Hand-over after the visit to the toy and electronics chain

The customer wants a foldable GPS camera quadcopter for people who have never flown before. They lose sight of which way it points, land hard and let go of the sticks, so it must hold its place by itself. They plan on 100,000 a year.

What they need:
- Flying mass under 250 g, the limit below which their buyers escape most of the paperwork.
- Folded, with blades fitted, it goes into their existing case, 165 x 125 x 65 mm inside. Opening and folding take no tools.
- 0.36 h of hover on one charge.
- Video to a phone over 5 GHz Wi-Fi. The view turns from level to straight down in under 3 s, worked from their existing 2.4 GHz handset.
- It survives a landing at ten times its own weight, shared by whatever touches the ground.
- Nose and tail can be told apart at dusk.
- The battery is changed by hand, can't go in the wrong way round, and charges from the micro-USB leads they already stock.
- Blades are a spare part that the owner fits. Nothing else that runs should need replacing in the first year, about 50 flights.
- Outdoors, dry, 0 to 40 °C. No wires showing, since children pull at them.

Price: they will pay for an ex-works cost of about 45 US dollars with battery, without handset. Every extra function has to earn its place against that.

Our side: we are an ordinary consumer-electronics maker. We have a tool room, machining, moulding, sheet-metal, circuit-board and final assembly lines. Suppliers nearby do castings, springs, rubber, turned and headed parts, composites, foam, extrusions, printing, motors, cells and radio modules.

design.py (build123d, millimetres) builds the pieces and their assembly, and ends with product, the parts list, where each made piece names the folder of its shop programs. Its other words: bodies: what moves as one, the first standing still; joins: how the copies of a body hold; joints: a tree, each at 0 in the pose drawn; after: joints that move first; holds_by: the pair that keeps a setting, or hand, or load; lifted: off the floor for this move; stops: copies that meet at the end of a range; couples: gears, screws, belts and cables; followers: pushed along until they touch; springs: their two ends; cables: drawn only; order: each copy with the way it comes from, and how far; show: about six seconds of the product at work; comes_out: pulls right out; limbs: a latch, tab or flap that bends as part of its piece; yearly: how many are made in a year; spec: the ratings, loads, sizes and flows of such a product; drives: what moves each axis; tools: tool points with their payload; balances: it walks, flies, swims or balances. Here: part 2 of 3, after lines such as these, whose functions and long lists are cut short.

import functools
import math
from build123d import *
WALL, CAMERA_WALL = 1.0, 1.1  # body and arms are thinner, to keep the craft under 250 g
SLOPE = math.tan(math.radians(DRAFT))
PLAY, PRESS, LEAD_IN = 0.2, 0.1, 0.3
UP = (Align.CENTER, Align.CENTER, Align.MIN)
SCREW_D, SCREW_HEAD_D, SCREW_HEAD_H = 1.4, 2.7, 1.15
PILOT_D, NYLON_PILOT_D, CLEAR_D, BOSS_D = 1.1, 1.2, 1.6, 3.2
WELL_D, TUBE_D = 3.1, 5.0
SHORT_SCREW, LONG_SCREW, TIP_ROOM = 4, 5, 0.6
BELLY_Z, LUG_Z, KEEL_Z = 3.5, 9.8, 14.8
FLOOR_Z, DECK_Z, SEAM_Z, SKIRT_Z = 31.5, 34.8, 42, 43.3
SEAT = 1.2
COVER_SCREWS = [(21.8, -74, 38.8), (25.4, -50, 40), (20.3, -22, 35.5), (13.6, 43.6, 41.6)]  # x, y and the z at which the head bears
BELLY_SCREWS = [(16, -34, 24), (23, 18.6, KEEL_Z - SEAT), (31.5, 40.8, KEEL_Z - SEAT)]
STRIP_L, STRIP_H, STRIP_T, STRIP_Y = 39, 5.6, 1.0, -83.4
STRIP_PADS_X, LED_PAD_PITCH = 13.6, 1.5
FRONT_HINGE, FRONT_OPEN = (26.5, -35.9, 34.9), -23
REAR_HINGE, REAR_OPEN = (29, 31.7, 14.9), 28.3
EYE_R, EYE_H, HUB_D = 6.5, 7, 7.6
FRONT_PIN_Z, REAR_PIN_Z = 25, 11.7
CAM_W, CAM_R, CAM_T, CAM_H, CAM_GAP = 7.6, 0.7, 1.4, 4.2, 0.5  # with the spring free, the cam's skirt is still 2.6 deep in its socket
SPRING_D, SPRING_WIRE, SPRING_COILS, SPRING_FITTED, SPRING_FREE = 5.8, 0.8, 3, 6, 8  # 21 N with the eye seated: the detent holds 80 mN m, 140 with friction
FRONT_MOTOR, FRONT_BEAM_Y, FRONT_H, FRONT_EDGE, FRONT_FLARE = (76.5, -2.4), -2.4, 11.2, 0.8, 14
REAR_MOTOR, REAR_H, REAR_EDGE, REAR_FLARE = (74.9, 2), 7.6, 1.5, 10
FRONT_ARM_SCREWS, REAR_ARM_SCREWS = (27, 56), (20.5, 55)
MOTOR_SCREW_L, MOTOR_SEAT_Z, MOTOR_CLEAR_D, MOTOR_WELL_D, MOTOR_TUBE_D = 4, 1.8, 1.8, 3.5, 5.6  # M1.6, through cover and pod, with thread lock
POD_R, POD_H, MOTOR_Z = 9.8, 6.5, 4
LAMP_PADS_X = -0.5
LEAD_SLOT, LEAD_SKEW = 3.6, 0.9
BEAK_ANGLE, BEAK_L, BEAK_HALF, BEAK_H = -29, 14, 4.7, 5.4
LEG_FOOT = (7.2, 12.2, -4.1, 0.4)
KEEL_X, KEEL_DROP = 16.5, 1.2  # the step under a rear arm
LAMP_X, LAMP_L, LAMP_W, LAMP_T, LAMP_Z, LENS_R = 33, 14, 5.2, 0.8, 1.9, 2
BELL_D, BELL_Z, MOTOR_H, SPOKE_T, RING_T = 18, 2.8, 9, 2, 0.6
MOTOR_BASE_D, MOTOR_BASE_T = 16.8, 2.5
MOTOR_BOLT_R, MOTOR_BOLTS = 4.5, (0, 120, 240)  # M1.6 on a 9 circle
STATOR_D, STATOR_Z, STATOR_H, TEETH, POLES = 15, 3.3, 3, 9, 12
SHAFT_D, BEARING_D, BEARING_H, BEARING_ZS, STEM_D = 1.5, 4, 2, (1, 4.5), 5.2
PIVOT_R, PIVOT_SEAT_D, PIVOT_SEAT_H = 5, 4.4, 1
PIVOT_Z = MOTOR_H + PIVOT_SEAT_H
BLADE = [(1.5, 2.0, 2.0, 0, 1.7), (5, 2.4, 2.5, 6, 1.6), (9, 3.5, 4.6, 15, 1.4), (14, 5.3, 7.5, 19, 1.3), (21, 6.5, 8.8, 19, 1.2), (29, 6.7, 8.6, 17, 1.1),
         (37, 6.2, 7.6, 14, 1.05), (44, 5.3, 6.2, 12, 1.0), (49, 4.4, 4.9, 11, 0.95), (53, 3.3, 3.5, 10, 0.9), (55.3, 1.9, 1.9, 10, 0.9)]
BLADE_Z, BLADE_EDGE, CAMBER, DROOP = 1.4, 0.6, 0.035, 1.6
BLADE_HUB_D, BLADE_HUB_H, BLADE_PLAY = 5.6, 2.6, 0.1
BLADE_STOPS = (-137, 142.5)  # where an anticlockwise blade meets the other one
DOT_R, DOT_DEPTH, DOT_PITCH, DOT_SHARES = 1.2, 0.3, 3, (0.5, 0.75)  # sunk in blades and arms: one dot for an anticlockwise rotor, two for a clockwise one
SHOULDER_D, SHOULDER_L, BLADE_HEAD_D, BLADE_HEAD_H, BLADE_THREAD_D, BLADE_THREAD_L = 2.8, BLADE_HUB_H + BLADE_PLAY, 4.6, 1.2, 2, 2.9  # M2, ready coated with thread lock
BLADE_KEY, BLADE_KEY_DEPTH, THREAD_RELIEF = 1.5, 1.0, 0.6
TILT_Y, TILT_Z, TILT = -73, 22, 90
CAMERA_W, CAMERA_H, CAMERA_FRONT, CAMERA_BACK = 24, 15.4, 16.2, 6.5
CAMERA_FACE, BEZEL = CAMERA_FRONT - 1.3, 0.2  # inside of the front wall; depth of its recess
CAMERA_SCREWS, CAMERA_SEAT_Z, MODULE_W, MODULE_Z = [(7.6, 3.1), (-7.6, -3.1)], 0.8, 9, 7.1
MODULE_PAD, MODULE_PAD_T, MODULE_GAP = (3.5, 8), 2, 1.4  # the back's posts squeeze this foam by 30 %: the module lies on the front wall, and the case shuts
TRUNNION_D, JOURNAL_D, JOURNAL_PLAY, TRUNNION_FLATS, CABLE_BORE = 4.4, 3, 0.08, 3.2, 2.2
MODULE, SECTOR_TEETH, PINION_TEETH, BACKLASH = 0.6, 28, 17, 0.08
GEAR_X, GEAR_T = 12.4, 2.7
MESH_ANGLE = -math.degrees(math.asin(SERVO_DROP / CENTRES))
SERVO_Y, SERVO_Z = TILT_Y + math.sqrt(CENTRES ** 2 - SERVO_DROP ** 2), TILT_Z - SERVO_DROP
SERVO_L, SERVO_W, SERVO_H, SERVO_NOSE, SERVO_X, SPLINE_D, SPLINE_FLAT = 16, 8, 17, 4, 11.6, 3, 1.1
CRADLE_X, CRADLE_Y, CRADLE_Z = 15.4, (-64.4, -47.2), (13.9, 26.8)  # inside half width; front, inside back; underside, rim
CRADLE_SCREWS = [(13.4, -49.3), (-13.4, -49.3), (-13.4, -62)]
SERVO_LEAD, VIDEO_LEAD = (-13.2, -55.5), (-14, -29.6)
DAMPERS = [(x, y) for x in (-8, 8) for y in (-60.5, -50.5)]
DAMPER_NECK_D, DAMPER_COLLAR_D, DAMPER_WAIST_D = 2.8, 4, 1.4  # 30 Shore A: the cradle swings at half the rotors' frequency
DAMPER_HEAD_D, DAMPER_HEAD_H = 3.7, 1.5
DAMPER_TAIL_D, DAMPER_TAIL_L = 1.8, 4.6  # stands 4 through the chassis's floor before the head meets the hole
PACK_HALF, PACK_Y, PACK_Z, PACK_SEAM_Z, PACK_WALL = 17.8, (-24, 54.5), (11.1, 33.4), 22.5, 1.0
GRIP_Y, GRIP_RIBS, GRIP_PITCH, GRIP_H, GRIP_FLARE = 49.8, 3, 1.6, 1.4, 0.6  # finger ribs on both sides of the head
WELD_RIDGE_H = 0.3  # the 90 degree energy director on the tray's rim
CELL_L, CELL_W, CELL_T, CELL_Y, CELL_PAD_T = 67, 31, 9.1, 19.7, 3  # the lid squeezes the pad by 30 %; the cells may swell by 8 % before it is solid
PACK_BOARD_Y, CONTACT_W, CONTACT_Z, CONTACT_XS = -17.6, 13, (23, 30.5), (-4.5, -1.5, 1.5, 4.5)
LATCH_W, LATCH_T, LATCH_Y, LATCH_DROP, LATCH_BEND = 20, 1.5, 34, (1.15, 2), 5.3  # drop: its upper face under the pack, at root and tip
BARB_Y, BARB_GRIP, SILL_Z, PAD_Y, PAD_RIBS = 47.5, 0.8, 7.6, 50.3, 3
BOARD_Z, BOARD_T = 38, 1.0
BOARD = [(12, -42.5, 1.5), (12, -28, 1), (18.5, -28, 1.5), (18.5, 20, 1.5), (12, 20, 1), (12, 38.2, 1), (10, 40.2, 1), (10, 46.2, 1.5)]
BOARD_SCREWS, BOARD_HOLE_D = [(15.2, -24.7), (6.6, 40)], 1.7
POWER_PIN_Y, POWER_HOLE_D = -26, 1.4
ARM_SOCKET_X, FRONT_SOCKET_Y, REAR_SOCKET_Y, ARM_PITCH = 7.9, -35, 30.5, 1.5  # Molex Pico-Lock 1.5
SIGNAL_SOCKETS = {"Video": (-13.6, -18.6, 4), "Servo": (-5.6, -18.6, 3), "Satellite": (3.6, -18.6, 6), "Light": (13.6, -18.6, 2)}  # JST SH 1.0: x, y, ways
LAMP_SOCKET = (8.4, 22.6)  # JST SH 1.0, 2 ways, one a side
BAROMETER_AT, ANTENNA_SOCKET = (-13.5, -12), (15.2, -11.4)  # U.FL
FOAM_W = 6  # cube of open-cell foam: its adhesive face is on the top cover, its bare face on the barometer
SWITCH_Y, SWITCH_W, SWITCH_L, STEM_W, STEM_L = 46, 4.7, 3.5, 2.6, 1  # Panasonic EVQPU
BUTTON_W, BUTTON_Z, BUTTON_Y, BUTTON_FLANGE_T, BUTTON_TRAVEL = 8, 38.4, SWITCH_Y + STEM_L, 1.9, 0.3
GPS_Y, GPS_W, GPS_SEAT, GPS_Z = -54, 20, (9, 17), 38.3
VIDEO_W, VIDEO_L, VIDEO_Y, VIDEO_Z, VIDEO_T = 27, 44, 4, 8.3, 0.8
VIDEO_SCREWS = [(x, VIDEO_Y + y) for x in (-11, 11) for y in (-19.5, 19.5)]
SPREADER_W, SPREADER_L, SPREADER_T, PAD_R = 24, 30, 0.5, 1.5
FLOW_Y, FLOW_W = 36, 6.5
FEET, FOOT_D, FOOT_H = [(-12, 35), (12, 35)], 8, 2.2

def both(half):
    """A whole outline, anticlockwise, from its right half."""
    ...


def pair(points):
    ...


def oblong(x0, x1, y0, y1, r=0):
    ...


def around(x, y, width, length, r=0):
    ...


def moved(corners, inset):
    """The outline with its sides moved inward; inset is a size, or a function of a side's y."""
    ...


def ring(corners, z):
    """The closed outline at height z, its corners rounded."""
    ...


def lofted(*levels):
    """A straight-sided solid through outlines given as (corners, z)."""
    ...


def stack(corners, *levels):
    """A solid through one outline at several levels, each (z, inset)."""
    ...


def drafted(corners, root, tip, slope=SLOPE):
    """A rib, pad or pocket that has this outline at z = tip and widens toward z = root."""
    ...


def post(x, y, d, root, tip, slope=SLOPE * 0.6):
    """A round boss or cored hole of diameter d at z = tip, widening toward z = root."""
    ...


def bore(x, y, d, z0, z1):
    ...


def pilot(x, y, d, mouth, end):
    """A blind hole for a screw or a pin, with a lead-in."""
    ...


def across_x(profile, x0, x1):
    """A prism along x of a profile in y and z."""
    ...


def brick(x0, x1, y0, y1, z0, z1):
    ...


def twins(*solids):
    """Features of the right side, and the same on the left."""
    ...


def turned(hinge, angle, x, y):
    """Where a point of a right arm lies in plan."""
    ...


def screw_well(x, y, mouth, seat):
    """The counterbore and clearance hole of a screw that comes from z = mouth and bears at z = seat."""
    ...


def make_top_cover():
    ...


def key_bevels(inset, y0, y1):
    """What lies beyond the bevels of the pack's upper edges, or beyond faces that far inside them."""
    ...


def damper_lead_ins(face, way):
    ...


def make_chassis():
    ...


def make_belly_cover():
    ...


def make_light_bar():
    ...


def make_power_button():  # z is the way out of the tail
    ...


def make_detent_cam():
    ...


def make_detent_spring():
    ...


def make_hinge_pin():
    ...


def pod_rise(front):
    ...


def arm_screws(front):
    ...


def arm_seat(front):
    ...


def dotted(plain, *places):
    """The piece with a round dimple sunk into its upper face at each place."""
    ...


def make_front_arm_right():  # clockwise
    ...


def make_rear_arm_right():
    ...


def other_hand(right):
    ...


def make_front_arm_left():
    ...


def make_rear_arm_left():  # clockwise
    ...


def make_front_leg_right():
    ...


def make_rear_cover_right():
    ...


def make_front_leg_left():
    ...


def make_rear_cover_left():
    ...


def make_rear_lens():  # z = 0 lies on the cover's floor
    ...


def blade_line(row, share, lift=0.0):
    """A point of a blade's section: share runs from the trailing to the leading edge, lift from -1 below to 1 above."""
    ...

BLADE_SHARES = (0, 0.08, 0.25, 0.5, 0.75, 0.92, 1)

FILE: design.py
@functools.cache
def make_blade_anticlockwise():
    sections = []
    for row in BLADE:
        top, bottom = ([blade_line(row, share, lift) for share in BLADE_SHARES] for lift in (1, -1))
        sections.append(Wire([Edge.make_spline(top), Edge.make_line(top[-1], bottom[-1]), Edge.make_spline(bottom[::-1]), Edge.make_line(bottom[0], top[0])]))
    r = BLADE_HUB_D / 2
    with BuildPart() as blade:
        with BuildSketch(Plane.XZ):
            Polygon((0, 0), (r - 0.1, 0), (r, BLADE_Z), (r - 0.04, BLADE_HUB_H - 0.2), (r - 0.25, BLADE_HUB_H), (0, BLADE_HUB_H), align=None)
        revolve(axis=Axis.Z)
        add(Solid.make_loft(sections))
        Hole((SHOULDER_D + BLADE_PLAY) / 2)
    return dotted(blade.part, blade_line(BLADE[3], DOT_SHARES[0], 1))


def make_blade_clockwise():
    return other_hand(dotted(make_blade_anticlockwise(), blade_line(BLADE[3], DOT_SHARES[1], 1)))


def blade_screw_profile(thread_d):
    """Radius and z from the tip to the head; the shoulder seats on the bell at z = 0."""
    tip, shoulder, head, top = thread_d / 2, SHOULDER_D / 2, BLADE_HEAD_D / 2, SHOULDER_L + BLADE_HEAD_H
    return [(0, -BLADE_THREAD_L), (tip - 0.15, -BLADE_THREAD_L), (tip, 0.15 - BLADE_THREAD_L), (tip, 0), (shoulder, 0), (shoulder, SHOULDER_L), (head, SHOULDER_L), (head, top - 0.4), (head - 0.5, top), (0, top)]


def make_blade_screw():
    with BuildPart() as screw:
        with BuildSketch(Plane.XZ):
            Polygon(*blade_screw_profile(BLADE_THREAD_D), align=None)
        revolve(axis=Axis.Z)
        with BuildSketch(Plane.XY.offset(SHOULDER_L + BLADE_HEAD_H)):
            RegularPolygon(BLADE_KEY / 2, 6, major_radius=False)
        extrude(amount=-BLADE_KEY_DEPTH, mode=Mode.SUBTRACT)
    return screw.part


def make_motor_base():
    with BuildPart() as base:
        Cylinder(MOTOR_BASE_D / 2, MOTOR_BASE_T, align=UP)
        chamfer(base.edges().group_by(Axis.Z)[0], LEAD_IN)
        Cylinder(STEM_D / 2, BEARING_ZS[1] + BEARING_H, align=UP)
        Hole(BEARING_D / 2 - 0.3)
        add([bore(0, 0, BEARING_D, 0, BEARING_ZS[0] + BEARING_H), bore(0, 0, BEARING_D, BEARING_ZS[1], MOTOR_H)], mode=Mode.SUBTRACT)
        with PolarLocations(MOTOR_BOLT_R, len(MOTOR_BOLTS)):
            Hole(0.8)
        with PolarLocations(5.4, 2, start_angle=60, angular_range=480):
            Hole(1.7)
        add(brick(-MOTOR_BASE_D, -4.4, -LEAD_SLOT / 2, LEAD_SLOT / 2, 0, MOTOR_BASE_T), mode=Mode.SUBTRACT)
    return base.part


def make_motor_stator():
    with BuildPart() as stator:
        with BuildSketch(Plane.XY.offset(STATOR_Z)):
            Circle(STATOR_D / 2)
            Circle(STATOR_D / 2 - 0.6, mode=Mode.SUBTRACT)
            with PolarLocations(STATOR_D / 2, TEETH, start_angle=0):
                Rectangle(2, 1.1, mode=Mode.SUBTRACT)
            with PolarLocations(5.1, TEETH, start_angle=180):
                Rectangle(4, 1.3)
            Circle(3.5)
            Circle(STEM_D / 2, mode=Mode.SUBTRACT)
        extrude(amount=STATOR_H)
    return stator.part


def make_motor_windings():
    middle = STATOR_Z + STATOR_H / 2
    with BuildPart() as coil:
        with BuildSketch(Plane.YZ.offset(3.8)):
            with Locations((0, middle)):
                RectangleRounded(2.6, STATOR_H + 1.1, 0.9)
                Rectangle(1.3, STATOR_H, mode=Mode.SUBTRACT)
        extrude(amount=2.9)
    with BuildPart() as windings:
        with PolarLocations(0, TEETH, start_angle=180):
            add(coil.part)
        with BuildSketch(Plane.XY.offset(MOTOR_BASE_T + 0.1)):  # the wires from coil to coil
            Circle(6.4)
            Circle(5.8, mode=Mode.SUBTRACT)
        extrude(amount=0.4)
        add(brick(-6.6, -5.4, -1.6, 1.6, 0.1, MOTOR_BASE_T + 0.4))  # the joint to the three leads
    return windings.part


def make_motor_bearing():
    with BuildPart() as bearing:
        Cylinder(BEARING_D / 2, BEARING_H, align=UP)
        Hole(SHAFT_D / 2)
        for z in (0, BEARING_H - 0.15):  # shields
            with BuildSketch(Plane.XY.offset(z)):
                Circle(1.65)
                Circle(1.1, mode=Mode.SUBTRACT)
            extrude(amount=0.15, mode=Mode.SUBTRACT)
    return bearing.part


def make_motor_bell():
    r, under = BELL_D / 2, MOTOR_H - SPOKE_T
    with BuildPart() as bell:
        with BuildSketch(Plane.XZ):
            Polygon((SHAFT_D / 2, MOTOR_H), (SHAFT_D / 2, under - 0.45), (1.05, under - 0.45), (1.05, under), (r - RING_T, under), (r - RING_T, MOTOR_H), align=None)
        revolve(axis=Axis.Z)
        with BuildSketch(Plane.XY.offset(under)) as windows:
            Circle(r - 1.2)
            Rectangle(BELL_D, PIVOT_SEAT_D + 0.2, mode=Mode.SUBTRACT)
            Rectangle(1.6, BELL_D, mode=Mode.SUBTRACT)
            fillet(windows.vertices(), 0.9)
        extrude(amount=SPOKE_T, mode=Mode.SUBTRACT)
        add(twins(bore(PIVOT_R, 0, PIVOT_SEAT_D, MOTOR_H, PIVOT_Z)))
        with Locations((PIVOT_R, 0, PIVOT_Z), (-PIVOT_R, 0, PIVOT_Z)):
            CounterBoreHole(BLADE_THREAD_D / 2, BLADE_THREAD_D / 2 + 0.05, THREAD_RELIEF, PIVOT_Z - under)
    return bell.part


def make_motor_ring():
    with BuildPart() as flux_ring:
        with BuildSketch(Plane.XY.offset(BELL_Z)):
            Circle(BELL_D / 2)
            Circle(BELL_D / 2 - RING_T, mode=Mode.SUBTRACT)
        extrude(amount=MOTOR_H - BELL_Z)
        chamfer(flux_ring.edges().group_by(Axis.Z)[-1].sort_by(SortBy.RADIUS)[-1], 0.4)
    return flux_ring.part


def make_motor_magnets():
    r = BELL_D / 2 - RING_T
    with BuildPart() as magnets:
        with BuildSketch(Plane.XY.offset(STATOR_Z - 0.3)):
            Circle(r)
            Circle(STATOR_D / 2 + 0.2, mode=Mode.SUBTRACT)
            with PolarLocations(r - 0.68, POLES):  # they stand apart on their bed of glue
                Rectangle(1, 0.8, mode=Mode.SUBTRACT)
        extrude(amount=STATOR_H + 0.6)
    return magnets.part


def make_motor_shaft():
    with BuildPart() as shaft:
        Cylinder(SHAFT_D / 2 - 0.005, MOTOR_H, align=UP)
        with BuildSketch(Plane.XY.offset(BEARING_ZS[0] - 0.4)):
            Circle(SHAFT_D)
            Circle(0.6, mode=Mode.SUBTRACT)
        extrude(amount=0.35, mode=Mode.SUBTRACT)
    return shaft.part


def make_motor_clip():
    with BuildPart() as clip:
        with BuildSketch(Plane.XY.offset(BEARING_ZS[0] - 0.35)):
            Circle(1.45)
            Circle(0.6, mode=Mode.SUBTRACT)
            with Locations((1, 0)):
                Rectangle(2, 1, mode=Mode.SUBTRACT)
        extrude(amount=0.3)
    return clip.part


# Camera: the tilt axis is x, and it looks along z
CAMERA = around(0, 0, CAMERA_W, CAMERA_H, 2.6)
CHEEK_OUT = CRADLE_X + 1.4


def on_tilt_axis(d, x0, x1):
    return Solid.make_cylinder(d / 2, x1 - x0, Plane.YZ.offset(x0))


def hollow_trunnion(way):
    """The half of the left trunnion that lies on this side of the seam."""
    inner = 0.6 - CAMERA_W / 2
    with BuildPart() as half:
        add([on_tilt_axis(TRUNNION_D + 1.6, PLAY - CRADLE_X, inner), on_tilt_axis(TRUNNION_D, -CHEEK_OUT, inner)])
        add(brick(-20, 0, -9, 9, 0, way * 9), mode=Mode.INTERSECT)
    return half.part


def driven_trunnion():
    """The right trunnion, with two flats for the sector."""
    with BuildPart() as trunnion:
        add([on_tilt_axis(TRUNNION_D, CAMERA_W / 2 - 0.6, GEAR_X + GEAR_T), on_tilt_axis(JOURNAL_D, GEAR_X, CHEEK_OUT)])
        add(brick(0, 20, -TRUNNION_FLATS / 2, TRUNNION_FLATS / 2, -5, 5), mode=Mode.INTERSECT)
        add(brick(0, CAMERA_W / 2 + 0.1, -5, 5, -5, 0), mode=Mode.SUBTRACT)
    return trunnion.part


def cable_bore():
    return on_tilt_axis(CABLE_BORE, -CHEEK_OUT - 1, 2 - CAMERA_W / 2)


def make_camera_front():
    face = CAMERA_FACE
    with BuildPart() as case:
        add(stack(CAMERA, (0, 0), (CAMERA_FRONT - 1, 0.27), (CAMERA_FRONT, 1.1)))
        add([hollow_trunnion(1), driven_trunnion()])
        add(stack(CAMERA, (0, CAMERA_WALL), (face - 0.4, CAMERA_WALL + 0.26), (face, CAMERA_WALL + 0.6)), mode=Mode.SUBTRACT)
        add([post(x, y, BOSS_D, face + 0.3, CAMERA_SEAT_Z + SEAT) for x, y in CAMERA_SCREWS])
        with PolarLocations(0, 2):  # ribs that centre the module
            add(twins(drafted(oblong(2.3, 3.3, MODULE_W / 2 + 0.15, CAMERA_H / 2 - 0.9), face + 0.3, MODULE_Z, SLOPE * 0.6)))
        add([pilot(x, y, PILOT_D, CAMERA_SEAT_Z + SEAT, CAMERA_SEAT_Z + LONG_SCREW + TIP_ROOM) for x, y in CAMERA_SCREWS] + [cable_bore()], mode=Mode.SUBTRACT)
        with BuildSketch(Plane.XY.offset(CAMERA_FRONT)):
            RectangleRounded(CAMERA_W - 5, CAMERA_H - 4.6, 1.6)
        extrude(amount=-BEZEL, mode=Mode.SUBTRACT)
        with Locations((0, 0, CAMERA_FRONT - BEZEL)):
            CounterSinkHole(3.6, 3.9, CAMERA_WALL, 90)
    return case.part


def camera_wells():
    return [tool for x, y in CAMERA_SCREWS for tool in screw_well(x, y, -CAMERA_BACK - 1, CAMERA_SEAT_Z)]


def camera_back_body(wall):
    back = moved(around(0, 0, CAMERA_W - 1, CAMERA_H - 7.6, 2), wall * 0.7)
    return lofted((back, wall - CAMERA_BACK), (moved(CAMERA, wall + 0.03), wall * 0.3 - 1.5), (moved(CAMERA, wall), 0))


def make_camera_back():
    with BuildPart() as tubes:
        add([post(x, y, TUBE_D - 0.2, -CAMERA_BACK, CAMERA_SEAT_Z + SEAT) for x, y in CAMERA_SCREWS])
        add([camera_back_body(CAMERA_WALL / 2), brick(-20, 20, -9, 9, 0, 9)], mode=Mode.INTERSECT)
    with BuildPart() as case:
        add([camera_back_body(0), hollow_trunnion(-1)])
        add(camera_back_body(CAMERA_WALL), mode=Mode.SUBTRACT)
        add(tubes.part)
        add([post(0, side * 2.2, 1.8, 0.5 - CAMERA_BACK, MODULE_Z - MODULE_GAP) for side in (1, -1)])  # press the module home, through its pad
        add(camera_wells() + [cable_bore()], mode=Mode.SUBTRACT)
    return case.part


def make_camera_module():
    with BuildPart() as module:
        with Locations((0, 0, MODULE_Z)):
            Box(MODULE_W, MODULE_W, CAMERA_FACE - MODULE_Z, align=UP)
            Cylinder(3.5, CAMERA_FRONT - MODULE_Z - 0.3, align=UP)  # M7 lens barrel
        with Locations((0, 0, CAMERA_FRONT - 0.3)):
            CounterSinkHole(1.3, 2.8, 0.7, 150)
    return module.part


def gear_teeth(teeth, which):
    """Edges of these involute teeth, root to root; tooth 0 points along the line of centres."""
    pitch = MODULE * teeth / 2
    base, root, tip = pitch * math.cos(math.radians(20)), pitch - 1.25 * MODULE, pitch + MODULE
    involute = lambda r: math.tan(angle := math.acos(min(base / r, 1))) - angle
    half = lambda r: (math.pi * MODULE - BACKLASH) / (4 * pitch) + involute(pitch) - involute(r)
    edges = []
    for k in which:
        middle = math.radians(MESH_ANGLE) + 2 * math.pi * k / teeth
        at = lambda r, side: Vector(r * math.cos(middle + side * half(r)), r * math.sin(middle + side * half(r)))
        if edges:
            edges.append(Edge.make_line(edges[-1] @ 1, at(root, -1)))
        edges += [Edge.make_line(at(root, -1), at(base, -1)), Edge.make_three_point_arc(at(base, -1), at(pitch, -1), at(tip, -1)), Edge.make_line(at(tip, -1), at(tip, 1)),
                  Edge.make_three_point_arc(at(tip, 1), at(pitch, 1), at(base, 1)), Edge.make_line(at(base, 1), at(root, 1))]
    return edges


def make_tilt_sector():
    teeth = gear_teeth(SECTOR_TEETH, range(-SECTOR_TEETH * TILT // 360, 2))
    with BuildPart() as sector:
        with BuildSketch():
            add(Face(Wire(teeth + list(Wire.make_polygon([teeth[-1] @ 1, (-2, 2.4), teeth[0] @ 0], close=False).edges()))))
            Circle(3.6)
        extrude(amount=GEAR_T)
        with BuildSketch():
            Circle((TRUNNION_D - PRESS) / 2)
            Rectangle(TRUNNION_FLATS - PRESS, 2 * TRUNNION_D, mode=Mode.INTERSECT, rotation=90)
        extrude(amount=GEAR_T, mode=Mode.SUBTRACT)
    return sector.part


def spline_section(tight=0):
    with BuildSketch() as section:
        Circle((SPLINE_D - tight) / 2)
        with Locations((SPLINE_FLAT + 1, 0)):
            Rectangle(2, SPLINE_D, mode=Mode.SUBTRACT)
    return section.sketch


def make_tilt_pinion():
    teeth = gear_teeth(PINION_TEETH, range(PINION_TEETH))
    with BuildPart() as pinion:
        with BuildSketch():
            add(Face(Wire(teeth + [Edge.make_line(teeth[-1] @ 1, teeth[0] @ 0)])))
        extrude(amount=GEAR_T)
        extrude(spline_section(PRESS), amount=GEAR_T, mode=Mode.SUBTRACT)
    return pinion.part


def make_servo_case():  # the output stands on z = 0
    with BuildPart() as case:
        with BuildSketch():
            with Locations((SERVO_L / 2 - SERVO_NOSE, 0)):
                RectangleRounded(SERVO_L, SERVO_W, 0.6)
        extrude(amount=-SERVO_H)
        Cylinder(2.8, GEAR_X - SERVO_X - PLAY, align=UP)
        add(bore(0, 0, SPLINE_D + 0.06, -3, 1), mode=Mode.SUBTRACT)
    return case.part


def make_servo_output():
    with BuildPart() as output:
        add(bore(0, 0, SPLINE_D, -3, GEAR_X - SERVO_X))
        extrude(spline_section(), amount=GEAR_X - SERVO_X + GEAR_T - 0.1)
    return output.part


def cradle_plan(grow):
    """The cradle from above: a box with two cheeks that reach forward to the tilt axis."""
    front, back, out = TILT_Y - 4.6, CRADLE_Y[1] + CAMERA_WALL + 0.1, CHEEK_OUT + grow
    return both([(CRADLE_X, CRADLE_Y[0], 0), (CRADLE_X, front, 0), (out, front, 0), (out, back, 2)])


def trunnion_slots():
    """Plain bearings, open to the top."""
    slots = []
    for d, x in ((JOURNAL_D + JOURNAL_PLAY, CRADLE_X - 1), (TRUNNION_D + JOURNAL_PLAY, -CHEEK_OUT - 1)):
        seat = Solid.make_cylinder(d / 2, 3.4, Plane((x, TILT_Y, TILT_Z), z_dir=(1, 0, 0)))
        slots += [seat, across_x([(TILT_Y - d / 2, TILT_Z), (TILT_Y + d / 2, TILT_Z), (TILT_Y + d / 2 + 0.12, CRADLE_Z[1] + 1), (TILT_Y - d / 2 - 0.12, CRADLE_Z[1] + 1)], x, x + 3.4)]
    return slots


def cradle_room():
    return drafted(oblong(0.15 - CRADLE_X, CRADLE_X - 0.15, CRADLE_Y[0] - 3, CRADLE_Y[1] - 0.05, 0.8), CRADLE_Z[1] + 1, CRADLE_Z[0] + CAMERA_WALL, SLOPE * 0.6)


def make_camera_cradle():
    low, rim = CRADLE_Z
    floor, servo_end, servo_front = low + CAMERA_WALL, SERVO_X - SERVO_H, SERVO_Y - SERVO_NOSE
    with BuildPart() as cradle:
        add(stack(cradle_plan(0), (low, 0.13), (rim, 0)))
        add(cradle_room(), mode=Mode.SUBTRACT)
        add(across_x([(TILT_Y - 6, TILT_Z - 0.5), (CRADLE_Y[0] - 4, low), (TILT_Y - 6, low)], -20, 20), mode=Mode.SUBTRACT)
        add([drafted(oblong(x - 0.5, x + 0.5, CRADLE_Y[0] + 0.3, CRADLE_Y[1] + 0.3), floor, SERVO_Z - SERVO_W / 2) for x in (servo_end + 2, SERVO_X - 2)])  # the servo lies on these
        add(drafted(oblong(servo_end - 1.2, SERVO_X - 1, CRADLE_Y[0] + 0.05, servo_front - 0.05), floor, SERVO_Z - SERVO_W / 2 + 0.9))
        add(drafted(oblong(servo_end - 1.2, servo_end - 0.1, CRADLE_Y[0] + 0.3, CRADLE_Y[1] + 0.3), floor, SERVO_Z - 2))
        add([drafted(oblong(x - 0.6, x + 0.6, servo_front + SERVO_L + 0.1, CRADLE_Y[1] + 0.3), floor, SERVO_Z + 2, SLOPE * 0.6) for x in (servo_end + 2, SERVO_X - 2)])  # keep the gears in mesh
        for x, y in CRADLE_SCREWS:  # bosses, webbed to the walls
            add(post(x, y, BOSS_D - 0.2, floor, rim))
            add(drafted(oblong(x, math.copysign(CRADLE_X + 0.4, x), y - 0.5, y + 0.5), floor, rim, SLOPE * 0.6))
            add(pilot(x, y, PILOT_D, rim, rim + CAMERA_WALL - LONG_SCREW - TIP_ROOM), mode=Mode.SUBTRACT)
        add(trunnion_slots(), mode=Mode.SUBTRACT)
    return cradle.part


def make_cradle_lid():
    rim = CRADLE_Z[1]
    with BuildPart() as lid:
        add(stack(cradle_plan(0.8), (rim, 0), (rim + CAMERA_WALL, 0)))
        for d, side in ((JOURNAL_D, 1), (TRUNNION_D, -1)):  # keys that close the bearings
            add(drafted(oblong(side * (CRADLE_X + 0.1), side * CHEEK_OUT, TILT_Y - d / 2 + 0.1, TILT_Y + d / 2 - 0.1), rim, TILT_Z + (d + JOURNAL_PLAY) / 2))
        add([drafted(around(x, SERVO_Y + SERVO_L / 2 - SERVO_NOSE, 1, SERVO_L - 3), rim, SERVO_Z + SERVO_W / 2) for x in (-3, 3)])  # hold the servo down
        with Locations(*[(x, y, rim) for x, y in CRADLE_SCREWS]):
            Hole(CLEAR_D / 2)
        with Locations(*[(x, y, rim) for x, y in DAMPERS]):
            Hole(DAMPER_NECK_D / 2)
        add(damper_lead_ins(rim + CAMERA_WALL, -1), mode=Mode.SUBTRACT)
        with BuildSketch(Plane.XY.offset(rim)):  # way out for the servo's lead
            with Locations(SERVO_LEAD):
                RectangleRounded(4, 5, 1)
        extrude(amount=CAMERA_WALL, mode=Mode.SUBTRACT)
    return lid.part


def make_damper():  # z = 0 is midway between cradle lid and chassis
    """The lower head is pressed into the loose lid by its collar; the upper one is pulled through the chassis by its tail."""
    gap = (FLOOR_Z - CRADLE_Z[1] - CAMERA_WALL) / 2
    neck, collar, head, tail = DAMPER_NECK_D / 2, DAMPER_COLLAR_D / 2, DAMPER_HEAD_D / 2, DAMPER_TAIL_D / 2
    upper, lower = ([(DAMPER_WAIST_D / 2, gap - 0.9), (collar, gap - 0.6), (collar, gap), (neck, gap), (neck, z), (head, z), (head, z + 0.3), (tail, z + DAMPER_HEAD_H)] for z in (gap + WALL, gap + CAMERA_WALL))
    end = upper[-1][1] + DAMPER_TAIL_L
    with BuildPart() as damper:
        with BuildSketch(Plane.XZ):
            Polygon(*upper, (tail, end - 1), (tail - 0.4, end), (0, end), (0, -lower[-1][1]), *[(r, -z) for r, z in reversed(lower)], align=None)
        revolve(axis=Axis.Z)
    return damper.part


# Battery
GRIP = [(PACK_HALF + n * GRIP_FLARE + out, GRIP_Y + n * GRIP_PITCH, 0) for n in range(GRIP_RIBS) for out in (PLAY * bool(n), GRIP_H)]
PACK = both([(PACK_HALF, PACK_Y[0], 1.5), *GRIP, (GRIP[-1][0], PACK_Y[1], 0.9)])
PACK_INSIDE = oblong(-PACK_HALF, PACK_HALF, *PACK_Y, 1.5)


def pack_room(face, wall):
    way = math.copysign(1, face - PACK_SEAM_Z)
    room = stack(PACK_INSIDE, (PACK_SEAM_Z - way, wall), (face - way * wall, wall + 0.12))
    return room.cut(*key_bevels(wall, -30, 60)) if way > 0 else room


def pack_window(face):
    """The notch in the front wall: for the power socket in the lid, for the USB socket in the tray."""
    if face > PACK_SEAM_Z:
        return drafted(around(0, PACK_Y[0], CONTACT_W + PLAY, 4), PACK_SEAM_Z - 1, CONTACT_Z[1] + 0.1, SLOPE * 0.6)
    return drafted(around(0, PACK_Y[0], 8, 4), PACK_SEAM_Z + 1, PACK_SEAM_Z - 2.9)


def pack_half(face):
    way = math.copysign(1, face - PACK_SEAM_Z)
    with BuildPart() as half:
        add(stack(PACK, (PACK_SEAM_Z, 0), (face - way * 0.4, 0.12), (face, 0.45)))
        add([pack_room(face, PACK_WALL), pack_window(face)], mode=Mode.SUBTRACT)
        for y in (PACK_BOARD_Y - 0.65, PACK_BOARD_Y + 1.65):  # ribs before and behind the pack's board
            add(twins(drafted(oblong(13.5, PACK_HALF - 0.6, y - 0.5, y + 0.5), face - way * 0.6, face - way * 3.9)))
    return half.part


def latch_top(y):
    root, tip = LATCH_DROP
    return PACK_Z[0] - root - (tip - root) * (y - LATCH_Y) / (PACK_Y[1] - LATCH_Y)


def latch():
    """Root, tongue, barb and ribbed pad; the floor over it has the draft for the mould's slide."""
    floor, end, tip = PACK_Z[0], PACK_Y[1], SILL_Z - BARB_GRIP
    under = lambda y, more=0: (y, latch_top(y) - LATCH_T - more)
    pitch = (end - PAD_Y) / PAD_RIBS
    barb = [under(BARB_Y - 3.5), (BARB_Y - 1, tip), (BARB_Y, tip), under(BARB_Y)]
    pad = [point for n in range(PAD_RIBS) for point in (under(PAD_Y + n * pitch, 0.3 * n), under(PAD_Y + n * pitch + 0.1, 0.3 * n + 0.7), under(PAD_Y + n * pitch + 1, 0.3 * n + 0.7))]
    return across_x([(LATCH_Y - 2, floor + 0.3), under(LATCH_Y - 1.2), *barb, *pad, under(end, 0.9), (end, latch_top(end)), (LATCH_Y, latch_top(LATCH_Y)),
                     (LATCH_Y, floor - 0.25), (end - 0.6, floor - 0.05), (end - 0.6, floor + 0.3)], -LATCH_W / 2, LATCH_W / 2)


def make_battery_tray():
    """As moulded: its energy director stands into the lid's rim, where the welder melts it."""
    floor, top, middle = PACK_Z[0] + 0.6, PACK_SEAM_Z + 2, PACK_WALL / 2
    with BuildPart() as tongues:  # inside the seam: they locate the lid for welding and centre the cells
        add([stack(PACK_INSIDE, (floor, 0.8), (PACK_SEAM_Z, 0.8)), stack(PACK_INSIDE, (PACK_SEAM_Z, PACK_WALL + 0.05), (top, PACK_WALL + 0.08))])
        add(twins(*[drafted(around(CELL_W / 2 + 5.2, y, 10, 5), floor, top, SLOPE * 0.6) for y in (PACK_Y[0] + 1, CELL_Y, PACK_Y[1] - 1)]), mode=Mode.INTERSECT)
    with BuildPart() as director:
        add(stack(PACK_INSIDE, (PACK_SEAM_Z, middle - WELD_RIDGE_H - 0.02), (PACK_SEAM_Z + WELD_RIDGE_H, middle - 0.02)))
        add(stack(PACK_INSIDE, (PACK_SEAM_Z, middle + WELD_RIDGE_H + 0.02), (PACK_SEAM_Z + WELD_RIDGE_H, middle + 0.02)), mode=Mode.SUBTRACT)
        add(brick(-CONTACT_W / 2 - PLAY, CONTACT_W / 2 + PLAY, PACK_Y[0] - 1, PACK_Y[0] + 2, PACK_SEAM_Z, top), mode=Mode.SUBTRACT)
    with BuildPart() as tray:
        add([pack_half(PACK_Z[0]), tongues.part, director.part, latch()])
    return tray.part


def make_battery_lid():
    with BuildPart() as lid:
        add(pack_half(PACK_Z[1]))
        add(key_bevels(0, -30, 60), mode=Mode.SUBTRACT)
    return lid.part


def make_cell():
    with BuildPart() as cell:
        Box(CELL_W, CELL_L, CELL_T, align=UP)
        fillet(cell.edges().filter_by(Axis.Y), 1.5)
    return cell.part


def make_pack_board():
    low, high = PACK_Z[0] + PACK_WALL, PACK_Z[1] - PACK_WALL - 0.2
    with BuildPart() as board:
        add(brick(-16.2, 16.2, PACK_BOARD_Y, PACK_BOARD_Y + 1, low, high))
        add(key_bevels(PACK_WALL + PLAY, -30, 0), mode=Mode.SUBTRACT)
        add(brick(-3.8, 3.8, PACK_Y[0] + 0.3, PACK_BOARD_Y, PACK_SEAM_Z - 2.7, PACK_SEAM_Z - 0.1))  # micro-USB B socket
        add(brick(-3.45, 3.45, PACK_Y[0], PACK_Y[0] + 4, PACK_SEAM_Z - 2.35, PACK_SEAM_Z - 0.5), mode=Mode.SUBTRACT)
        add([brick(x - 2.5, x + 2.5, PACK_BOARD_Y - 1, PACK_BOARD_Y, low + 1.5, low + 5.5) for x in (-9, -2.5, 4)])  # protection and charger chips
    return board.part


def contact_blades(play):
    return [brick(x - 0.3 - play, x + 0.3 + play, PACK_Y[0] - 1, PACK_Y[0] + 3.5 + play, CONTACT_Z[0] + 1.5 - play, CONTACT_Z[1] - 1.5 + play) for x in CONTACT_XS]


def make_power_socket():
    with BuildPart() as socket:
        add(brick(-CONTACT_W / 2, CONTACT_W / 2, PACK_Y[0], PACK_BOARD_Y, *CONTACT_Z))
        add(contact_blades(PLAY), mode=Mode.SUBTRACT)
    return socket.part


def make_power_plug():
    with BuildPart() as plug:
        add(brick(-CONTACT_W / 2, CONTACT_W / 2, PACK_Y[0] - 4, PACK_Y[0] - 0.1, CONTACT_Z[0], BOARD_Z))
        add(contact_blades(0) + [bore(x, POWER_PIN_Y, POWER_HOLE_D - 0.2, BOARD_Z, BOARD_Z + BOARD_T + 0.6) for x in CONTACT_XS])
    return plug.part

# Boards, modules and plugs
def make_main_board():
    with BuildPart() as board:
        extrude(Face(ring(both(BOARD), 0)), amount=BOARD_T, dir=(0, 0, 1))
        with Locations(*pair(BOARD_SCREWS)):
            Hole(BOARD_HOLE_D / 2)
        with Locations(*[(x, POWER_PIN_Y) for x in CONTACT_XS]):
            Hole(POWER_HOLE_D / 2)
    return board.part


def flat(width, length, thick, r):
    with BuildPart() as plate:
        with BuildSketch():
            RectangleRounded(width, length, r)
        extrude(amount=thick)
    return plate.part


def make_nose_led_board():
    return flat(STRIP_L, STRIP_H, STRIP_T, 0.5)


def make_arm_led_board():
    return flat(LAMP_L, LAMP_W, LAMP_T, 0.5)


def make_satellite_tape():
    return flat(GPS_SEAT[0] + 1, GPS_SEAT[1] + 1, 1, PAD_R)


def make_cell_pad():
    return flat(CELL_W - 6, 34, CELL_PAD_T, PAD_R)


def make_camera_pad():
    return flat(*MODULE_PAD, MODULE_PAD_T, PAD_R)


def make_barometer_foam():
    return flat(FOAM_W, FOAM_W, FOAM_W, PAD_R)


def make_heat_spreader():
    return flat(SPREADER_W, SPREADER_L, SPREADER_T, PAD_R)


def make_satellite_module():
    with BuildPart() as module:
        Box(GPS_W - 4, GPS_W - 3, 2, align=UP)  # shield can over receiver and compass
        with Locations((0, 0, 2)):
            Box(GPS_W, GPS_W, 0.8, align=UP)
        with BuildSketch(Plane.XY.offset(2.8)):  # ceramic patch
            RectangleRounded(18, 18, 2)
        extrude(amount=4)
        with Locations((0, 1.5, 6.8)):
            Cylinder(1, 0.4, align=UP)
    return module.part


def make_video_board():
    with BuildPart() as board:
        add(flat(VIDEO_W, VIDEO_L, VIDEO_T, 1.5))
        with Locations(*[(x, y - VIDEO_Y) for x, y in VIDEO_SCREWS]):
            Hole(BOARD_HOLE_D / 2)
        add([brick(-7, 7, -7, 7, -1.5, 0), brick(-6, 10, 1, 14, VIDEO_T, VIDEO_T + 1.5)])  # encoder with its thermal tape; shielded radio
        add([brick(x - 3, x + 3, y - 1.5, y + 1.5, VIDEO_T, VIDEO_T + 1.5) for x, y in ((-4.5, -19.5), (4, -19.5), (0, 19.5))])  # sockets
    return board.part


def make_downward_camera():
    with BuildPart() as camera:
        Box(FLOW_W, FLOW_W, 3.4, align=UP)
        add(bore(0, 0, 4.4, -0.8, 0))
        add(post(0, 0, 1.4, -0.8, -0.4, 1.5), mode=Mode.SUBTRACT)
    return camera.part


def make_antenna():
    return flat(20, 4, 0.4, 0.5)


def make_power_switch():  # side-actuated, at the board's rear edge
    with BuildPart() as switch:
        add(brick(-SWITCH_W / 2, SWITCH_W / 2, -SWITCH_L, 0, 0, 1.65))
        add(brick(-STEM_W / 2 - 0.05, STEM_W / 2 + 0.05, -1, 0, 0.25, 1.4), mode=Mode.SUBTRACT)
    return switch.part


def make_switch_stem():
    with BuildPart() as stem:
        add(brick(-STEM_W / 2, STEM_W / 2, BUTTON_TRAVEL - 1, STEM_L, 0.3, 1.35))
    return stem.part


def arm_socket(ways):
    """Side entry, its mouth toward +x."""
    half = (ways - 1) * ARM_PITCH / 2 + 1.1
    with BuildPart() as socket:
        add(brick(-3, 3, -half - 1.5, half + 1.5, 0, 2))
        add([brick(-1.5, 3, -half, half, 0.3, 1.7), brick(-1.5, 3, half, half + 0.6, 0.3, 1)], mode=Mode.SUBTRACT)
    return socket.part


def arm_plug(ways):
    half = (ways - 1) * ARM_PITCH / 2 + 1.11
    with BuildPart() as plug:
        add([brick(-1.5, 4.5, -half, half, 0.32, 1.68), brick(-1.5, 2, half, half + 0.55, 0.32, 0.95)])  # with its key
    return plug.part


def signal_socket(ways):
    """Top entry."""
    half = ways / 2 + 0.3
    with BuildPart() as socket:
        add(brick(-half - 0.7, half + 0.7, -1.45, 1.45, 0, 4.2))
        add([brick(-half, half, -1, 0.6, 1.2, 4.2), brick(-0.4, 0.4, 0.6, 1.1, 1.2, 4.2)], mode=Mode.SUBTRACT)
    return socket.part


def signal_plug(ways):
    half = ways / 2 + 0.31
    with BuildPart() as plug:
        add([brick(-half, half, -0.98, 0.58, 1.2, 5.2), brick(-0.35, 0.35, 0.58, 1.05, 1.2, 5.2)])  # with its key
    return plug.part


def make_rear_foot():
    with BuildPart() as foot:
        add(post(0, 0, FOOT_D - 1.3, 0, -FOOT_H, 0.65 / FOOT_H))
    return foot.part


def tapping_screw(length):
    r, head = SCREW_D / 2, SCREW_HEAD_D / 2
    with BuildPart() as screw:
        with BuildSketch(Plane.XZ):
            Polygon((0, -length), (0.15, -length), (r, 1.1 - length), (r, 0), (head, 0), (head, 0.65), (0.95, SCREW_HEAD_H), (0, SCREW_HEAD_H), align=None)
        revolve(axis=Axis.Z)
        with Locations((0, 0, SCREW_HEAD_H)):
            Box(1.5, 0.35, 1.2, mode=Mode.SUBTRACT)
            Box(0.35, 1.5, 1.2, mode=Mode.SUBTRACT)
    return screw.part


def make_motor_screw():
    with BuildPart() as screw:
        with BuildSketch(Plane.XZ):
            Polygon((0, -MOTOR_SCREW_L), (0.6, -MOTOR_SCREW_L), (0.8, 0.2 - MOTOR_SCREW_L), (0.8, 0), (1.6, 0), (1.6, 0.6), (1, 1.3), (0, 1.3), align=None)
        revolve(axis=Axis.Z)
        with Locations((0, 0, 1.3)):
            Box(1.6, 0.4, 1.4, mode=Mode.SUBTRACT)
            Box(0.4, 1.6, 1.4, mode=Mode.SUBTRACT)
    return screw.part


# Where things stand. Arms and rotors: 1 right front, 2 left front, 3 right rear, 4 left rear.
ARMS = {1: (True, 1), 2: (True, -1), 3: (False, 1), 4: (False, -1)}  # front?, side
ARM_NAMES = {1: "right front", 2: "left front", 3: "right rear", 4: "left rear"}
SPIN = {1: -1, 2: 1, 3: 1, 4: -1}  # 1 is anticlockwise from above
BELL_ANGLES = {1: 105, 2: 55, 3: 78, 4: 48}
SWINGS = {1: (135, -47), 2: (83, -90), 3: (2, -109), 4: (-119, -84)}  # each blade's angle from straight
LOWER_BLADE = {1: 0, 2: 1, 3: 0, 4: 0}  # where two overlap, this one is fitted first
STOWED = {True: (130, 50, -130), False: (-62, -130, 50)}  # front and rear right: bell against the arm, the two blades
BLADES = [(k, j) for k in (2, 3, 1, 4) for j in (0, 1)]


def arm_angle(k):
    front, side = ARMS[k]
    return 90 + side * ((FRONT_OPEN if front else REAR_OPEN) - 90)


def hinge_at(k):
    front, side = ARMS[k]
    x, y, z = FRONT_HINGE if front else REAR_HINGE
    return Vector(side * x, y, z)


def on_arm(k, x=0, y=0, z=0):
    """A place on arm k, given as on the right one."""
    return Pos(hinge_at(k)) * Rot(0, 0, arm_angle(k)) * Pos(x, ARMS[k][1] * y, z)


def motor_at(k):
    return on_arm(k, *(FRONT_MOTOR if ARMS[k][0] else REAR_MOTOR), MOTOR_Z + pod_rise(ARMS[k][0]))


def bell_at(k):
    return Pos(motor_at(k).position) * Rot(0, 0, BELL_ANGLES[k])


def pivot_at(k, j):
    return bell_at(k) * Rot(0, 0, 180 * j) * Pos(PIVOT_R, 0, PIVOT_Z)


def foot_at(k):
    along, across = sum(LEG_FOOT[:2]) / 2, sum(LEG_FOOT[2:]) / 2
    return on_arm(k, *turned(FRONT_MOTOR, BEAK_ANGLE, along, across)[:2], -FRONT_HINGE[2]).position


def cam_at(k):
    return Pos(hinge_at(k)) * (Pos(0, 0, -CAM_GAP) if ARMS[k][0] else Pos(0, 0, EYE_H + CAM_GAP) * Rot(180, 0, 0))


OVER = Rot(180, 0, 0)
ALONG_X = Plane.YZ.location
CAMERA_AT = Pos(0, TILT_Y, TILT_Z) * Rot(90, 0, 0)
SERVO_AT = Pos(SERVO_X, SERVO_Y, SERVO_Z) * ALONG_X
BOARD_TOP, BELLY_FLOOR, PACK_FLOOR = BOARD_Z + BOARD_T, BELLY_Z + WALL, PACK_Z[0] + PACK_WALL
SWITCH_AT = Pos(0, SWITCH_Y, BOARD_TOP)
ANTENNAS = [(0, 43.2, BELLY_FLOOR), (0, -72, FLOOR_Z + WALL)]


def arm_socket_at(k):
    front, side = ARMS[k]
    return Pos(side * ARM_SOCKET_X, FRONT_SOCKET_Y if front else REAR_SOCKET_Y, BOARD_TOP) * Rot(0, 0, 90 - 90 * side)


def signal_at(name):
    return Pos(*SIGNAL_SOCKETS[name][:2], BOARD_TOP)


LIGHT_SOCKETS = [signal_at("Light"), *[Pos(x, y, BOARD_TOP) for x, y in pair([LAMP_SOCKET])]]  # nose, right rear, left rear


if __name__ == "__main__":
    short_screw, long_screw, motor_screw, blade_screw = tapping_screw(SHORT_SCREW), tapping_screw(LONG_SCREW), make_motor_screw(), make_blade_screw()
    pin, cam, spring, damper, lens, lamp = make_hinge_pin(), make_detent_cam(), make_detent_spring(), make_damper(), make_rear_lens(), make_arm_led_board()
    base, stator, windings, bearing = make_motor_base(), make_motor_stator(), make_motor_windings(), make_motor_bearing()
    bell, flux_ring, magnets, shaft, clip = make_motor_bell(), make_motor_ring(), make_motor_magnets(), make_motor_shaft(), make_motor_clip()
    anticlockwise, clockwise, cell, foot, antenna = make_blade_anticlockwise(), make_blade_clockwise(), make_cell(), make_rear_foot(), make_antenna()
    motor_socket, motor_plug, light_socket, light_plug = arm_socket(3), arm_plug(3), signal_socket(2), signal_plug(2)
    long_screws = [
        *[on_arm(k, x, y, arm_seat(front)) * OVER for k, (front, _) in ARMS.items() for x, y in arm_screws(front)],  # 1 to 8
        *[CAMERA_AT * Pos(x, y, CAMERA_SEAT_Z) * OVER for x, y in CAMERA_SCREWS],  # 9, 10
        *[Pos(x, y, CRADLE_Z[1] + CAMERA_WALL) for x, y in CRADLE_SCREWS],  # 11 to 13
        *[Pos(*seat) * OVER for seat in pair(BELLY_SCREWS)],  # 14 to 19
        *[Pos(x, y, BOARD_TOP) for x, y in pair(BOARD_SCREWS)],  # 20 to 23
        *[Pos(*seat) * OVER for seat in pair(COVER_SCREWS)],  # 24 to 31
    ]
    assembly = Compound(children=[
        Location() * make_chassis(),  # Chassis-1
        Location() * make_top_cover(),  # Top cover-1
        Location() * make_belly_cover(),  # Belly cover-1
        Location() * make_light_bar(),  # Light bar-1
        Pos(0, BUTTON_Y, (BUTTON_Z + SEAM_Z) / 2) * Rot(-90, 0, 0) * make_power_button(),  # Power button-1
        *[Pos(x, y, FOOT_H) * foot for x, y in FEET],  # Rear foot
        on_arm(1) * make_front_arm_right(),  # Front arm right-1
        on_arm(2) * make_front_arm_left(),  # Front arm left-1
        on_arm(3) * make_rear_arm_right(),  # Rear arm right-1
        on_arm(4) * make_rear_arm_left(),  # Rear arm left-1
        on_arm(1) * make_front_leg_right(),  # Front leg right-1
        on_arm(2) * make_front_leg_left(),  # Front leg left-1
        on_arm(3) * make_rear_cover_right(),  # Rear cover right-1
        on_arm(4) * make_rear_cover_left(),  # Rear cover left-1
        *[on_arm(k, LAMP_X, 0, WALL - KEEL_DROP) * lens for k in (3, 4)],  # Rear lens
        *[on_arm(k, LAMP_X, 0, LAMP_Z + LAMP_T) * OVER * lamp for k in (3, 4)],  # Arm LED board
        *[Pos(hinge_at(k).X, hinge_at(k).Y, FRONT_PIN_Z if ARMS[k][0] else REAR_PIN_Z) * pin for k in ARMS],  # Hinge pin
        *[cam_at(k) * cam for k in ARMS],  # Detent cam
        *[cam_at(k) * Pos(0, 0, -CAM_T - SPRING_FITTED) * spring for k in ARMS],  # Detent spring
        *[motor_at(k) * base for k in ARMS],  # Motor base
        *[motor_at(k) * stator for k in ARMS],  # Motor stator
        *[motor_at(k) * windings for k in ARMS],  # Motor windings
        *[motor_at(k) * Pos(0, 0, z) * bearing for k in ARMS for z in BEARING_ZS],  # Motor bearing
        *[bell_at(k) * bell for k in ARMS],  # Motor bell
        *[bell_at(k) * flux_ring for k in ARMS],  # Motor ring
        *[bell_at(k) * magnets for k in ARMS],  # Motor magnets
        *[bell_at(k) * shaft for k in ARMS],  # Motor shaft
        *[bell_at(k) * clip for k in ARMS],  # Motor clip
        *[motor_at(k) * Rot(0, 0, angle) * Pos(MOTOR_BOLT_R, 0, MOTOR_SEAT_Z - MOTOR_Z) * OVER * motor_screw for k in ARMS for angle in MOTOR_BOLTS],  # Motor screw
        *[pivot_at(k, j) * Rot(0, 0, SWINGS[k][j]) * anticlockwise for k, j in BLADES[:4]],  # Blade anticlockwise
        *[pivot_at(k, j) * Rot(0, 0, SWINGS[k][j]) * clockwise for k, j in BLADES[4:]],  # Blade clockwise
        *[pivot_at(k, j) * blade_screw for k in ARMS for j in (0, 1)],  # Blade screw
        CAMERA_AT * make_camera_front(),  # Camera front-1
        CAMERA_AT * make_camera_back(),  # Camera back-1
        CAMERA_AT * make_camera_module(),  # Camera module-1
        CAMERA_AT * Pos(0, 0, MODULE_Z - MODULE_PAD_T) * make_camera_pad(),  # Camera pad-1
        Pos(GEAR_X, TILT_Y, TILT_Z) * ALONG_X * make_tilt_sector(),  # Tilt sector-1
        Pos(GEAR_X, SERVO_Y, SERVO_Z) * ALONG_X * make_tilt_pinion(),  # Tilt pinion-1
        SERVO_AT * make_servo_case(),  # Servo case-1
        SERVO_AT * make_servo_output(),  # Servo output-1
        Location() * make_camera_cradle(),  # Camera cradle-1
        Location() * make_cradle_lid(),  # Cradle lid-1
        *[Pos(x, y, (FLOOR_Z + CRADLE_Z[1] + CAMERA_WALL) / 2) * damper for x, y in DAMPERS],  # Damper
        Location() * make_battery_tray(),  # Battery tray-1
        Location() * make_battery_lid(),  # Battery lid-1
        *[Pos(0, CELL_Y, PACK_FLOOR + n * CELL_T) * cell for n in (0, 1)],  # Cell
        Pos(0, 6, PACK_FLOOR + 2 * CELL_T) * make_cell_pad(),  # Cell pad-1
        Location() * make_pack_board(),  # Pack board-1
        Location() * make_power_socket(),  # Power socket-1
        Location() * make_power_plug(),  # Power plug-1
        Pos(0, 0, BOARD_Z) * make_main_board(),  # Main board-1
        Pos(*BAROMETER_AT, BOARD_TOP) * make_barometer_foam(),  # Barometer foam-1
        SWITCH_AT * make_power_switch(),  # Power switch-1
        SWITCH_AT * make_switch_stem(),  # Switch stem-1
        *[arm_socket_at(k) * motor_socket for k in ARMS],  # Arm socket
        *[arm_socket_at(k) * motor_plug for k in ARMS],  # Arm plug
        signal_at("Video") * signal_socket(4),  # Video socket-1
        signal_at("Video") * signal_plug(4),  # Video plug-1
        signal_at("Servo") * signal_socket(3),  # Servo socket-1
        signal_at("Servo") * signal_plug(3),  # Servo plug-1
        signal_at("Satellite") * signal_socket(6),  # Satellite socket-1
        signal_at("Satellite") * signal_plug(6),  # Satellite plug-1
        *[at * light_socket for at in LIGHT_SOCKETS],  # Light socket
        *[at * light_plug for at in LIGHT_SOCKETS],  # Light plug
        Pos(0, STRIP_Y + STRIP_T / 2, SEAM_Z - STRIP_H / 2) * Rot(90, 0, 0) * make_nose_led_board(),  # Nose LED board-1
        Pos(0, GPS_Y, GPS_Z) * make_satellite_tape(),  # Satellite tape-1
        Pos(0, GPS_Y, GPS_Z + 1) * make_satellite_module(),  # Satellite module-1
        Pos(0, VIDEO_Y, VIDEO_Z) * make_video_board(),  # Video board-1
        Pos(0, VIDEO_Y, VIDEO_Z - 1.5 - SPREADER_T) * make_heat_spreader(),  # Heat spreader-1
        Pos(0, FLOW_Y, BELLY_FLOOR) * make_downward_camera(),  # Downward camera-1
        *[Pos(*at) * antenna for at in ANTENNAS],  # Antenna
        *[Pos(x, y, VIDEO_Z + VIDEO_T) * short_screw for x, y in VIDEO_SCREWS],  # Short screw
        *[at * long_screw for at in long_screws],  # Long screw
    ])


# Names of copies, bodies and joints
def copies(piece, *numbers):
    return [f"{piece}-{n}" for n in numbers]


def arm_copy(k):
    return f"{'Front' if ARMS[k][0] else 'Rear'} arm {'right' if ARMS[k][1] > 0 else 'left'}-1"


def cover_copy(k):
    return f"{'Front leg' if ARMS[k][0] else 'Rear cover'} {'right' if ARMS[k][1] > 0 else 'left'}-1"


def blade_copy(k, j):
    return f"Blade {'anticlockwise' if SPIN[k] > 0 else 'clockwise'}-{BLADES.index((k, j)) % 4 + 1}"


def stator_copies(k):
    return [f"Motor base-{k}", f"Motor stator-{k}", f"Motor windings-{k}", *copies("Motor bearing", 2 * k - 1, 2 * k)]


def rotor_copies(k):
    return [f"Motor bell-{k}", f"Motor ring-{k}", f"Motor magnets-{k}", f"Motor shaft-{k}", f"Motor clip-{k}"]


def lamp_copies(k):
    return [] if ARMS[k][0] else [f"Arm LED board-{k - 2}", f"Rear lens-{k - 2}"]


def screw_copies(k):
    return copies("Motor screw", 3 * k - 2, 3 * k - 1, 3 * k) + copies("Long screw", 2 * k - 1, 2 * k)


def named(what, k, j=None):
    return f"{ARM_NAMES[k]} {what}" + ("" if j is None else f" {j + 1}")


def stowed(k, turns=0):
    """Joint values that lay both blades of a rotor along its arm."""
    front, side = ARMS[k]
    bell, *blades = STOWED[front]
    order = blades if SWINGS[k][0] * side * blades[0] >= 0 else blades[::-1]
    angle = arm_angle(k) + side * bell + 180 * (order != blades) - BELL_ANGLES[k]
    return {named("rotor", k): round((angle * SPIN[k]) % 360 + 360 * turns, 1), **{named("blade", k, j): side * order[j] - SWINGS[k][j] for j in (0, 1)}}


def blade_range(k, j):
    return sorted(SPIN[k] * stop - SWINGS[k][j] for stop in BLADE_STOPS)


def cable(d, finish, *stations):
    """Each station is a body, a point and the way the cable runs there."""
    return {"d": d, "finish": finish, "through": [[body, [round(v, 2) for v in point], [round(v, 3) for v in Vector(way).normalized()]] for body, point, way in stations]}


def arm_lead(k, d, finish, start, level, inboard):
    """From start (stations in the right arm's coordinates) round the hub at that level, and on through inboard (stations on the body's right side)."""
    front, side = ARMS[k]
    hand = 1 if front else -1
    leave = 90 - hand * (FRONT_OPEN if front else REAR_OPEN)
    round_hub = [((WRAP_R * math.cos(a), hand * WRAP_R * math.sin(a), level), (-math.sin(a), hand * math.cos(a), 0)) for a in map(math.radians, (62, leave))]
    origin = on_arm(k).position
    inside = [(named("arm", k), on_arm(k, *point).position, on_arm(k, *way).position - origin) for point, way in start + round_hub]
    return cable(d, finish, *inside, *[("frame", (side * x, y, z), (side * u, v, w)) for (x, y, z), (u, v, w) in inboard])


def service_loop(level, y):
    """A front lead lies in a loop beside the board, 28 longer than the straight way to its pole at y: slack for folding and for plugging in."""
    (_, hinge_y, hinge_z), x = FRONT_HINGE, ARM_SOCKET_X + 4.5
    z = hinge_z + level
    return [((22, hinge_y + WRAP_R, z), INWARD), ((19, hinge_y + WRAP_R - 3, z), AHEAD), ((19, -46, z), AHEAD), ((16.2, -48.8, z), INWARD), ((13.4, -46, z), BEHIND),
            ((x + 2.8, y - 2.8, (z + BOARD_TOP + 1) / 2), BEHIND), ((x, y, BOARD_TOP + 1), INWARD)]


def riser(level, lane, y):
    """A rear lead bows forward in the pocket behind the bay's side wall, which takes up its slack, and enters the duct at y."""
    (_, hinge_y, hinge_z), x = REAR_HINGE, 20.9
    start, z = hinge_y - WRAP_R + 0.4 * (lane - 2), hinge_z + level
    return [((x + 2.8, start, z), (-1, 0.1 * (lane - 2), 0)), ((x, start + 0.6 * (lane - 2), z + 2.9), (0, -0.3, 1)), ((x, y - 4.5, 27), ABOVE), ((x - 0.2, y - 1, DECK_Z - 2), (-0.2, 0.5, 1)),
            ((x - 1.7, y, DECK_Z + 1.1), (-0.7, 0, 1))]


def phase_lead(k, n):
    """All four motors are alike: red, black and yellow leave each in the same order and end on poles 1, 2 and 3, which are U, V and W of its driver."""
    front, side = ARMS[k]
    (motor_x, motor_y), hand, screws, back = (FRONT_MOTOR if front else REAR_MOTOR), (1 if front else -1), arm_screws(front), (-1, 0, 0)
    lane = side * (n - 1)
    level, wall_y, y, z = 4.05 + 0.95 * hand * lane, screws[0][1] + hand * 2.2, motor_y + lane * (1.0 if front else 0.9) - (not front) * 0.15, MOTOR_Z + pod_rise(front) + 0.6
    start = [((motor_x - 6.6, y, z), back), ((motor_x - 9.5, y - (not front) * LEAD_SKEW / 2, z), (-1, 0 if front else -0.15, 0)), ((screws[1][0] + 1, wall_y, level), back), ((screws[0][0], wall_y, level), back),
             ((15, wall_y, level), back), ((6.5, hand * 2.4, level), (-1, hand * 0.4, 0))]
    pole_y = (FRONT_SOCKET_Y if front else REAR_SOCKET_Y) + lane * ARM_PITCH
    inboard = service_loop(level, pole_y) if front else [*riser(level, lane + 1, pole_y), ((ARM_SOCKET_X + 4.5, pole_y, BOARD_TOP + 1), INWARD)]
    return arm_lead(k, 0.9, ("red silicone", "black silicone", "yellow silicone")[n], start, level, inboard)


def lamp_lead(k, n):
    level, back, (x, y), side = 1.6 + 0.65 * n, (-1, 0, 0), LAMP_SOCKET, ARMS[k][1]
    start = [((LAMP_X + LAMP_PADS_X, side * (n - 0.5) * LED_PAD_PITCH, LAMP_Z + LAMP_T + 0.3), (-1, 0.2, 0.1)), ((LAMP_X - 5.5, 1.7, 2.9 + 0.65 * n), (-1, 0.15, 0)), ((REAR_ARM_SCREWS[0], 2.2, 3 + 0.65 * n), back), ((15, 0.8, level + 0.5), (-1, -0.4, -0.15)), ((6.5, -2.4, level), (-1, -0.4, 0))]
    pole_x, top = x + side * (n - 0.5), BOARD_TOP + 5.2
    over = [((16, y + 1 + n, top - 2), (-0.4, -0.1, 1)), ((pole_x + 2.6, y + 0.2 + 0.7 * n, top + 2.6), (-1, -0.2, 0)), ((pole_x, y - 0.2, top), BELOW)]
    return arm_lead(k, 0.6, ("red silicone", "black silicone")[n], start, level, riser(level, n - 2, y + 2.5 + n) + over)


def signal_leads(name, *stations):
    """One wire a pole: up out of the plug, over toward the nose, and on through the stations, each with the step from wire to wire."""
    (x, y, ways), top = SIGNAL_SOCKETS[name], BOARD_TOP + 5.2
    y -= 0.2
    rise = [((x, y, top), ABOVE, (1, 0, 0)), ((x, y - 3, top + 3), AHEAD, (0.8, 0, 0))]
    return [cable(0.6, f"{colour} PVC", *[("frame", Vector(point) + Vector(spread) * (n - (ways - 1) / 2), way) for point, way, spread in rise + list(stations)])
            for n, colour in enumerate(("red", "black", "white", "yellow", "green", "blue")[:ways])]


def arm_steps(k):
    return {"group": named("arm", k), "steps": [
        {"put": [arm_copy(k)]},
        {"put": stator_copies(k) + rotor_copies(k), "from": ABOVE, "travel": 12},
        *[{"put": [copy], "from": BELOW, "travel": 8} for copy in lamp_copies(k)],
        {"put": [cover_copy(k)], "from": BELOW, "travel": 10},
        {"put": screw_copies(k), "from": BELOW, "travel": 10}]}


def hinge_steps(ks, way):
    return [*[{"put": copies(piece, *ks), "from": way, "travel": 35} for piece in ("Hinge pin", "Detent spring", "Detent cam")], *[{"put": ["@" + named("arm", k)], "from": way, "travel": 55} for k in ks]]


def made(folder, material, finish, **more):
    return {"folder": folder, "material": material, "finish": finish, **more}


def bought(name, material, finish, grams, **more):
    return {"bought": name, "material": material, "finish": finish, "grams": grams, **more}
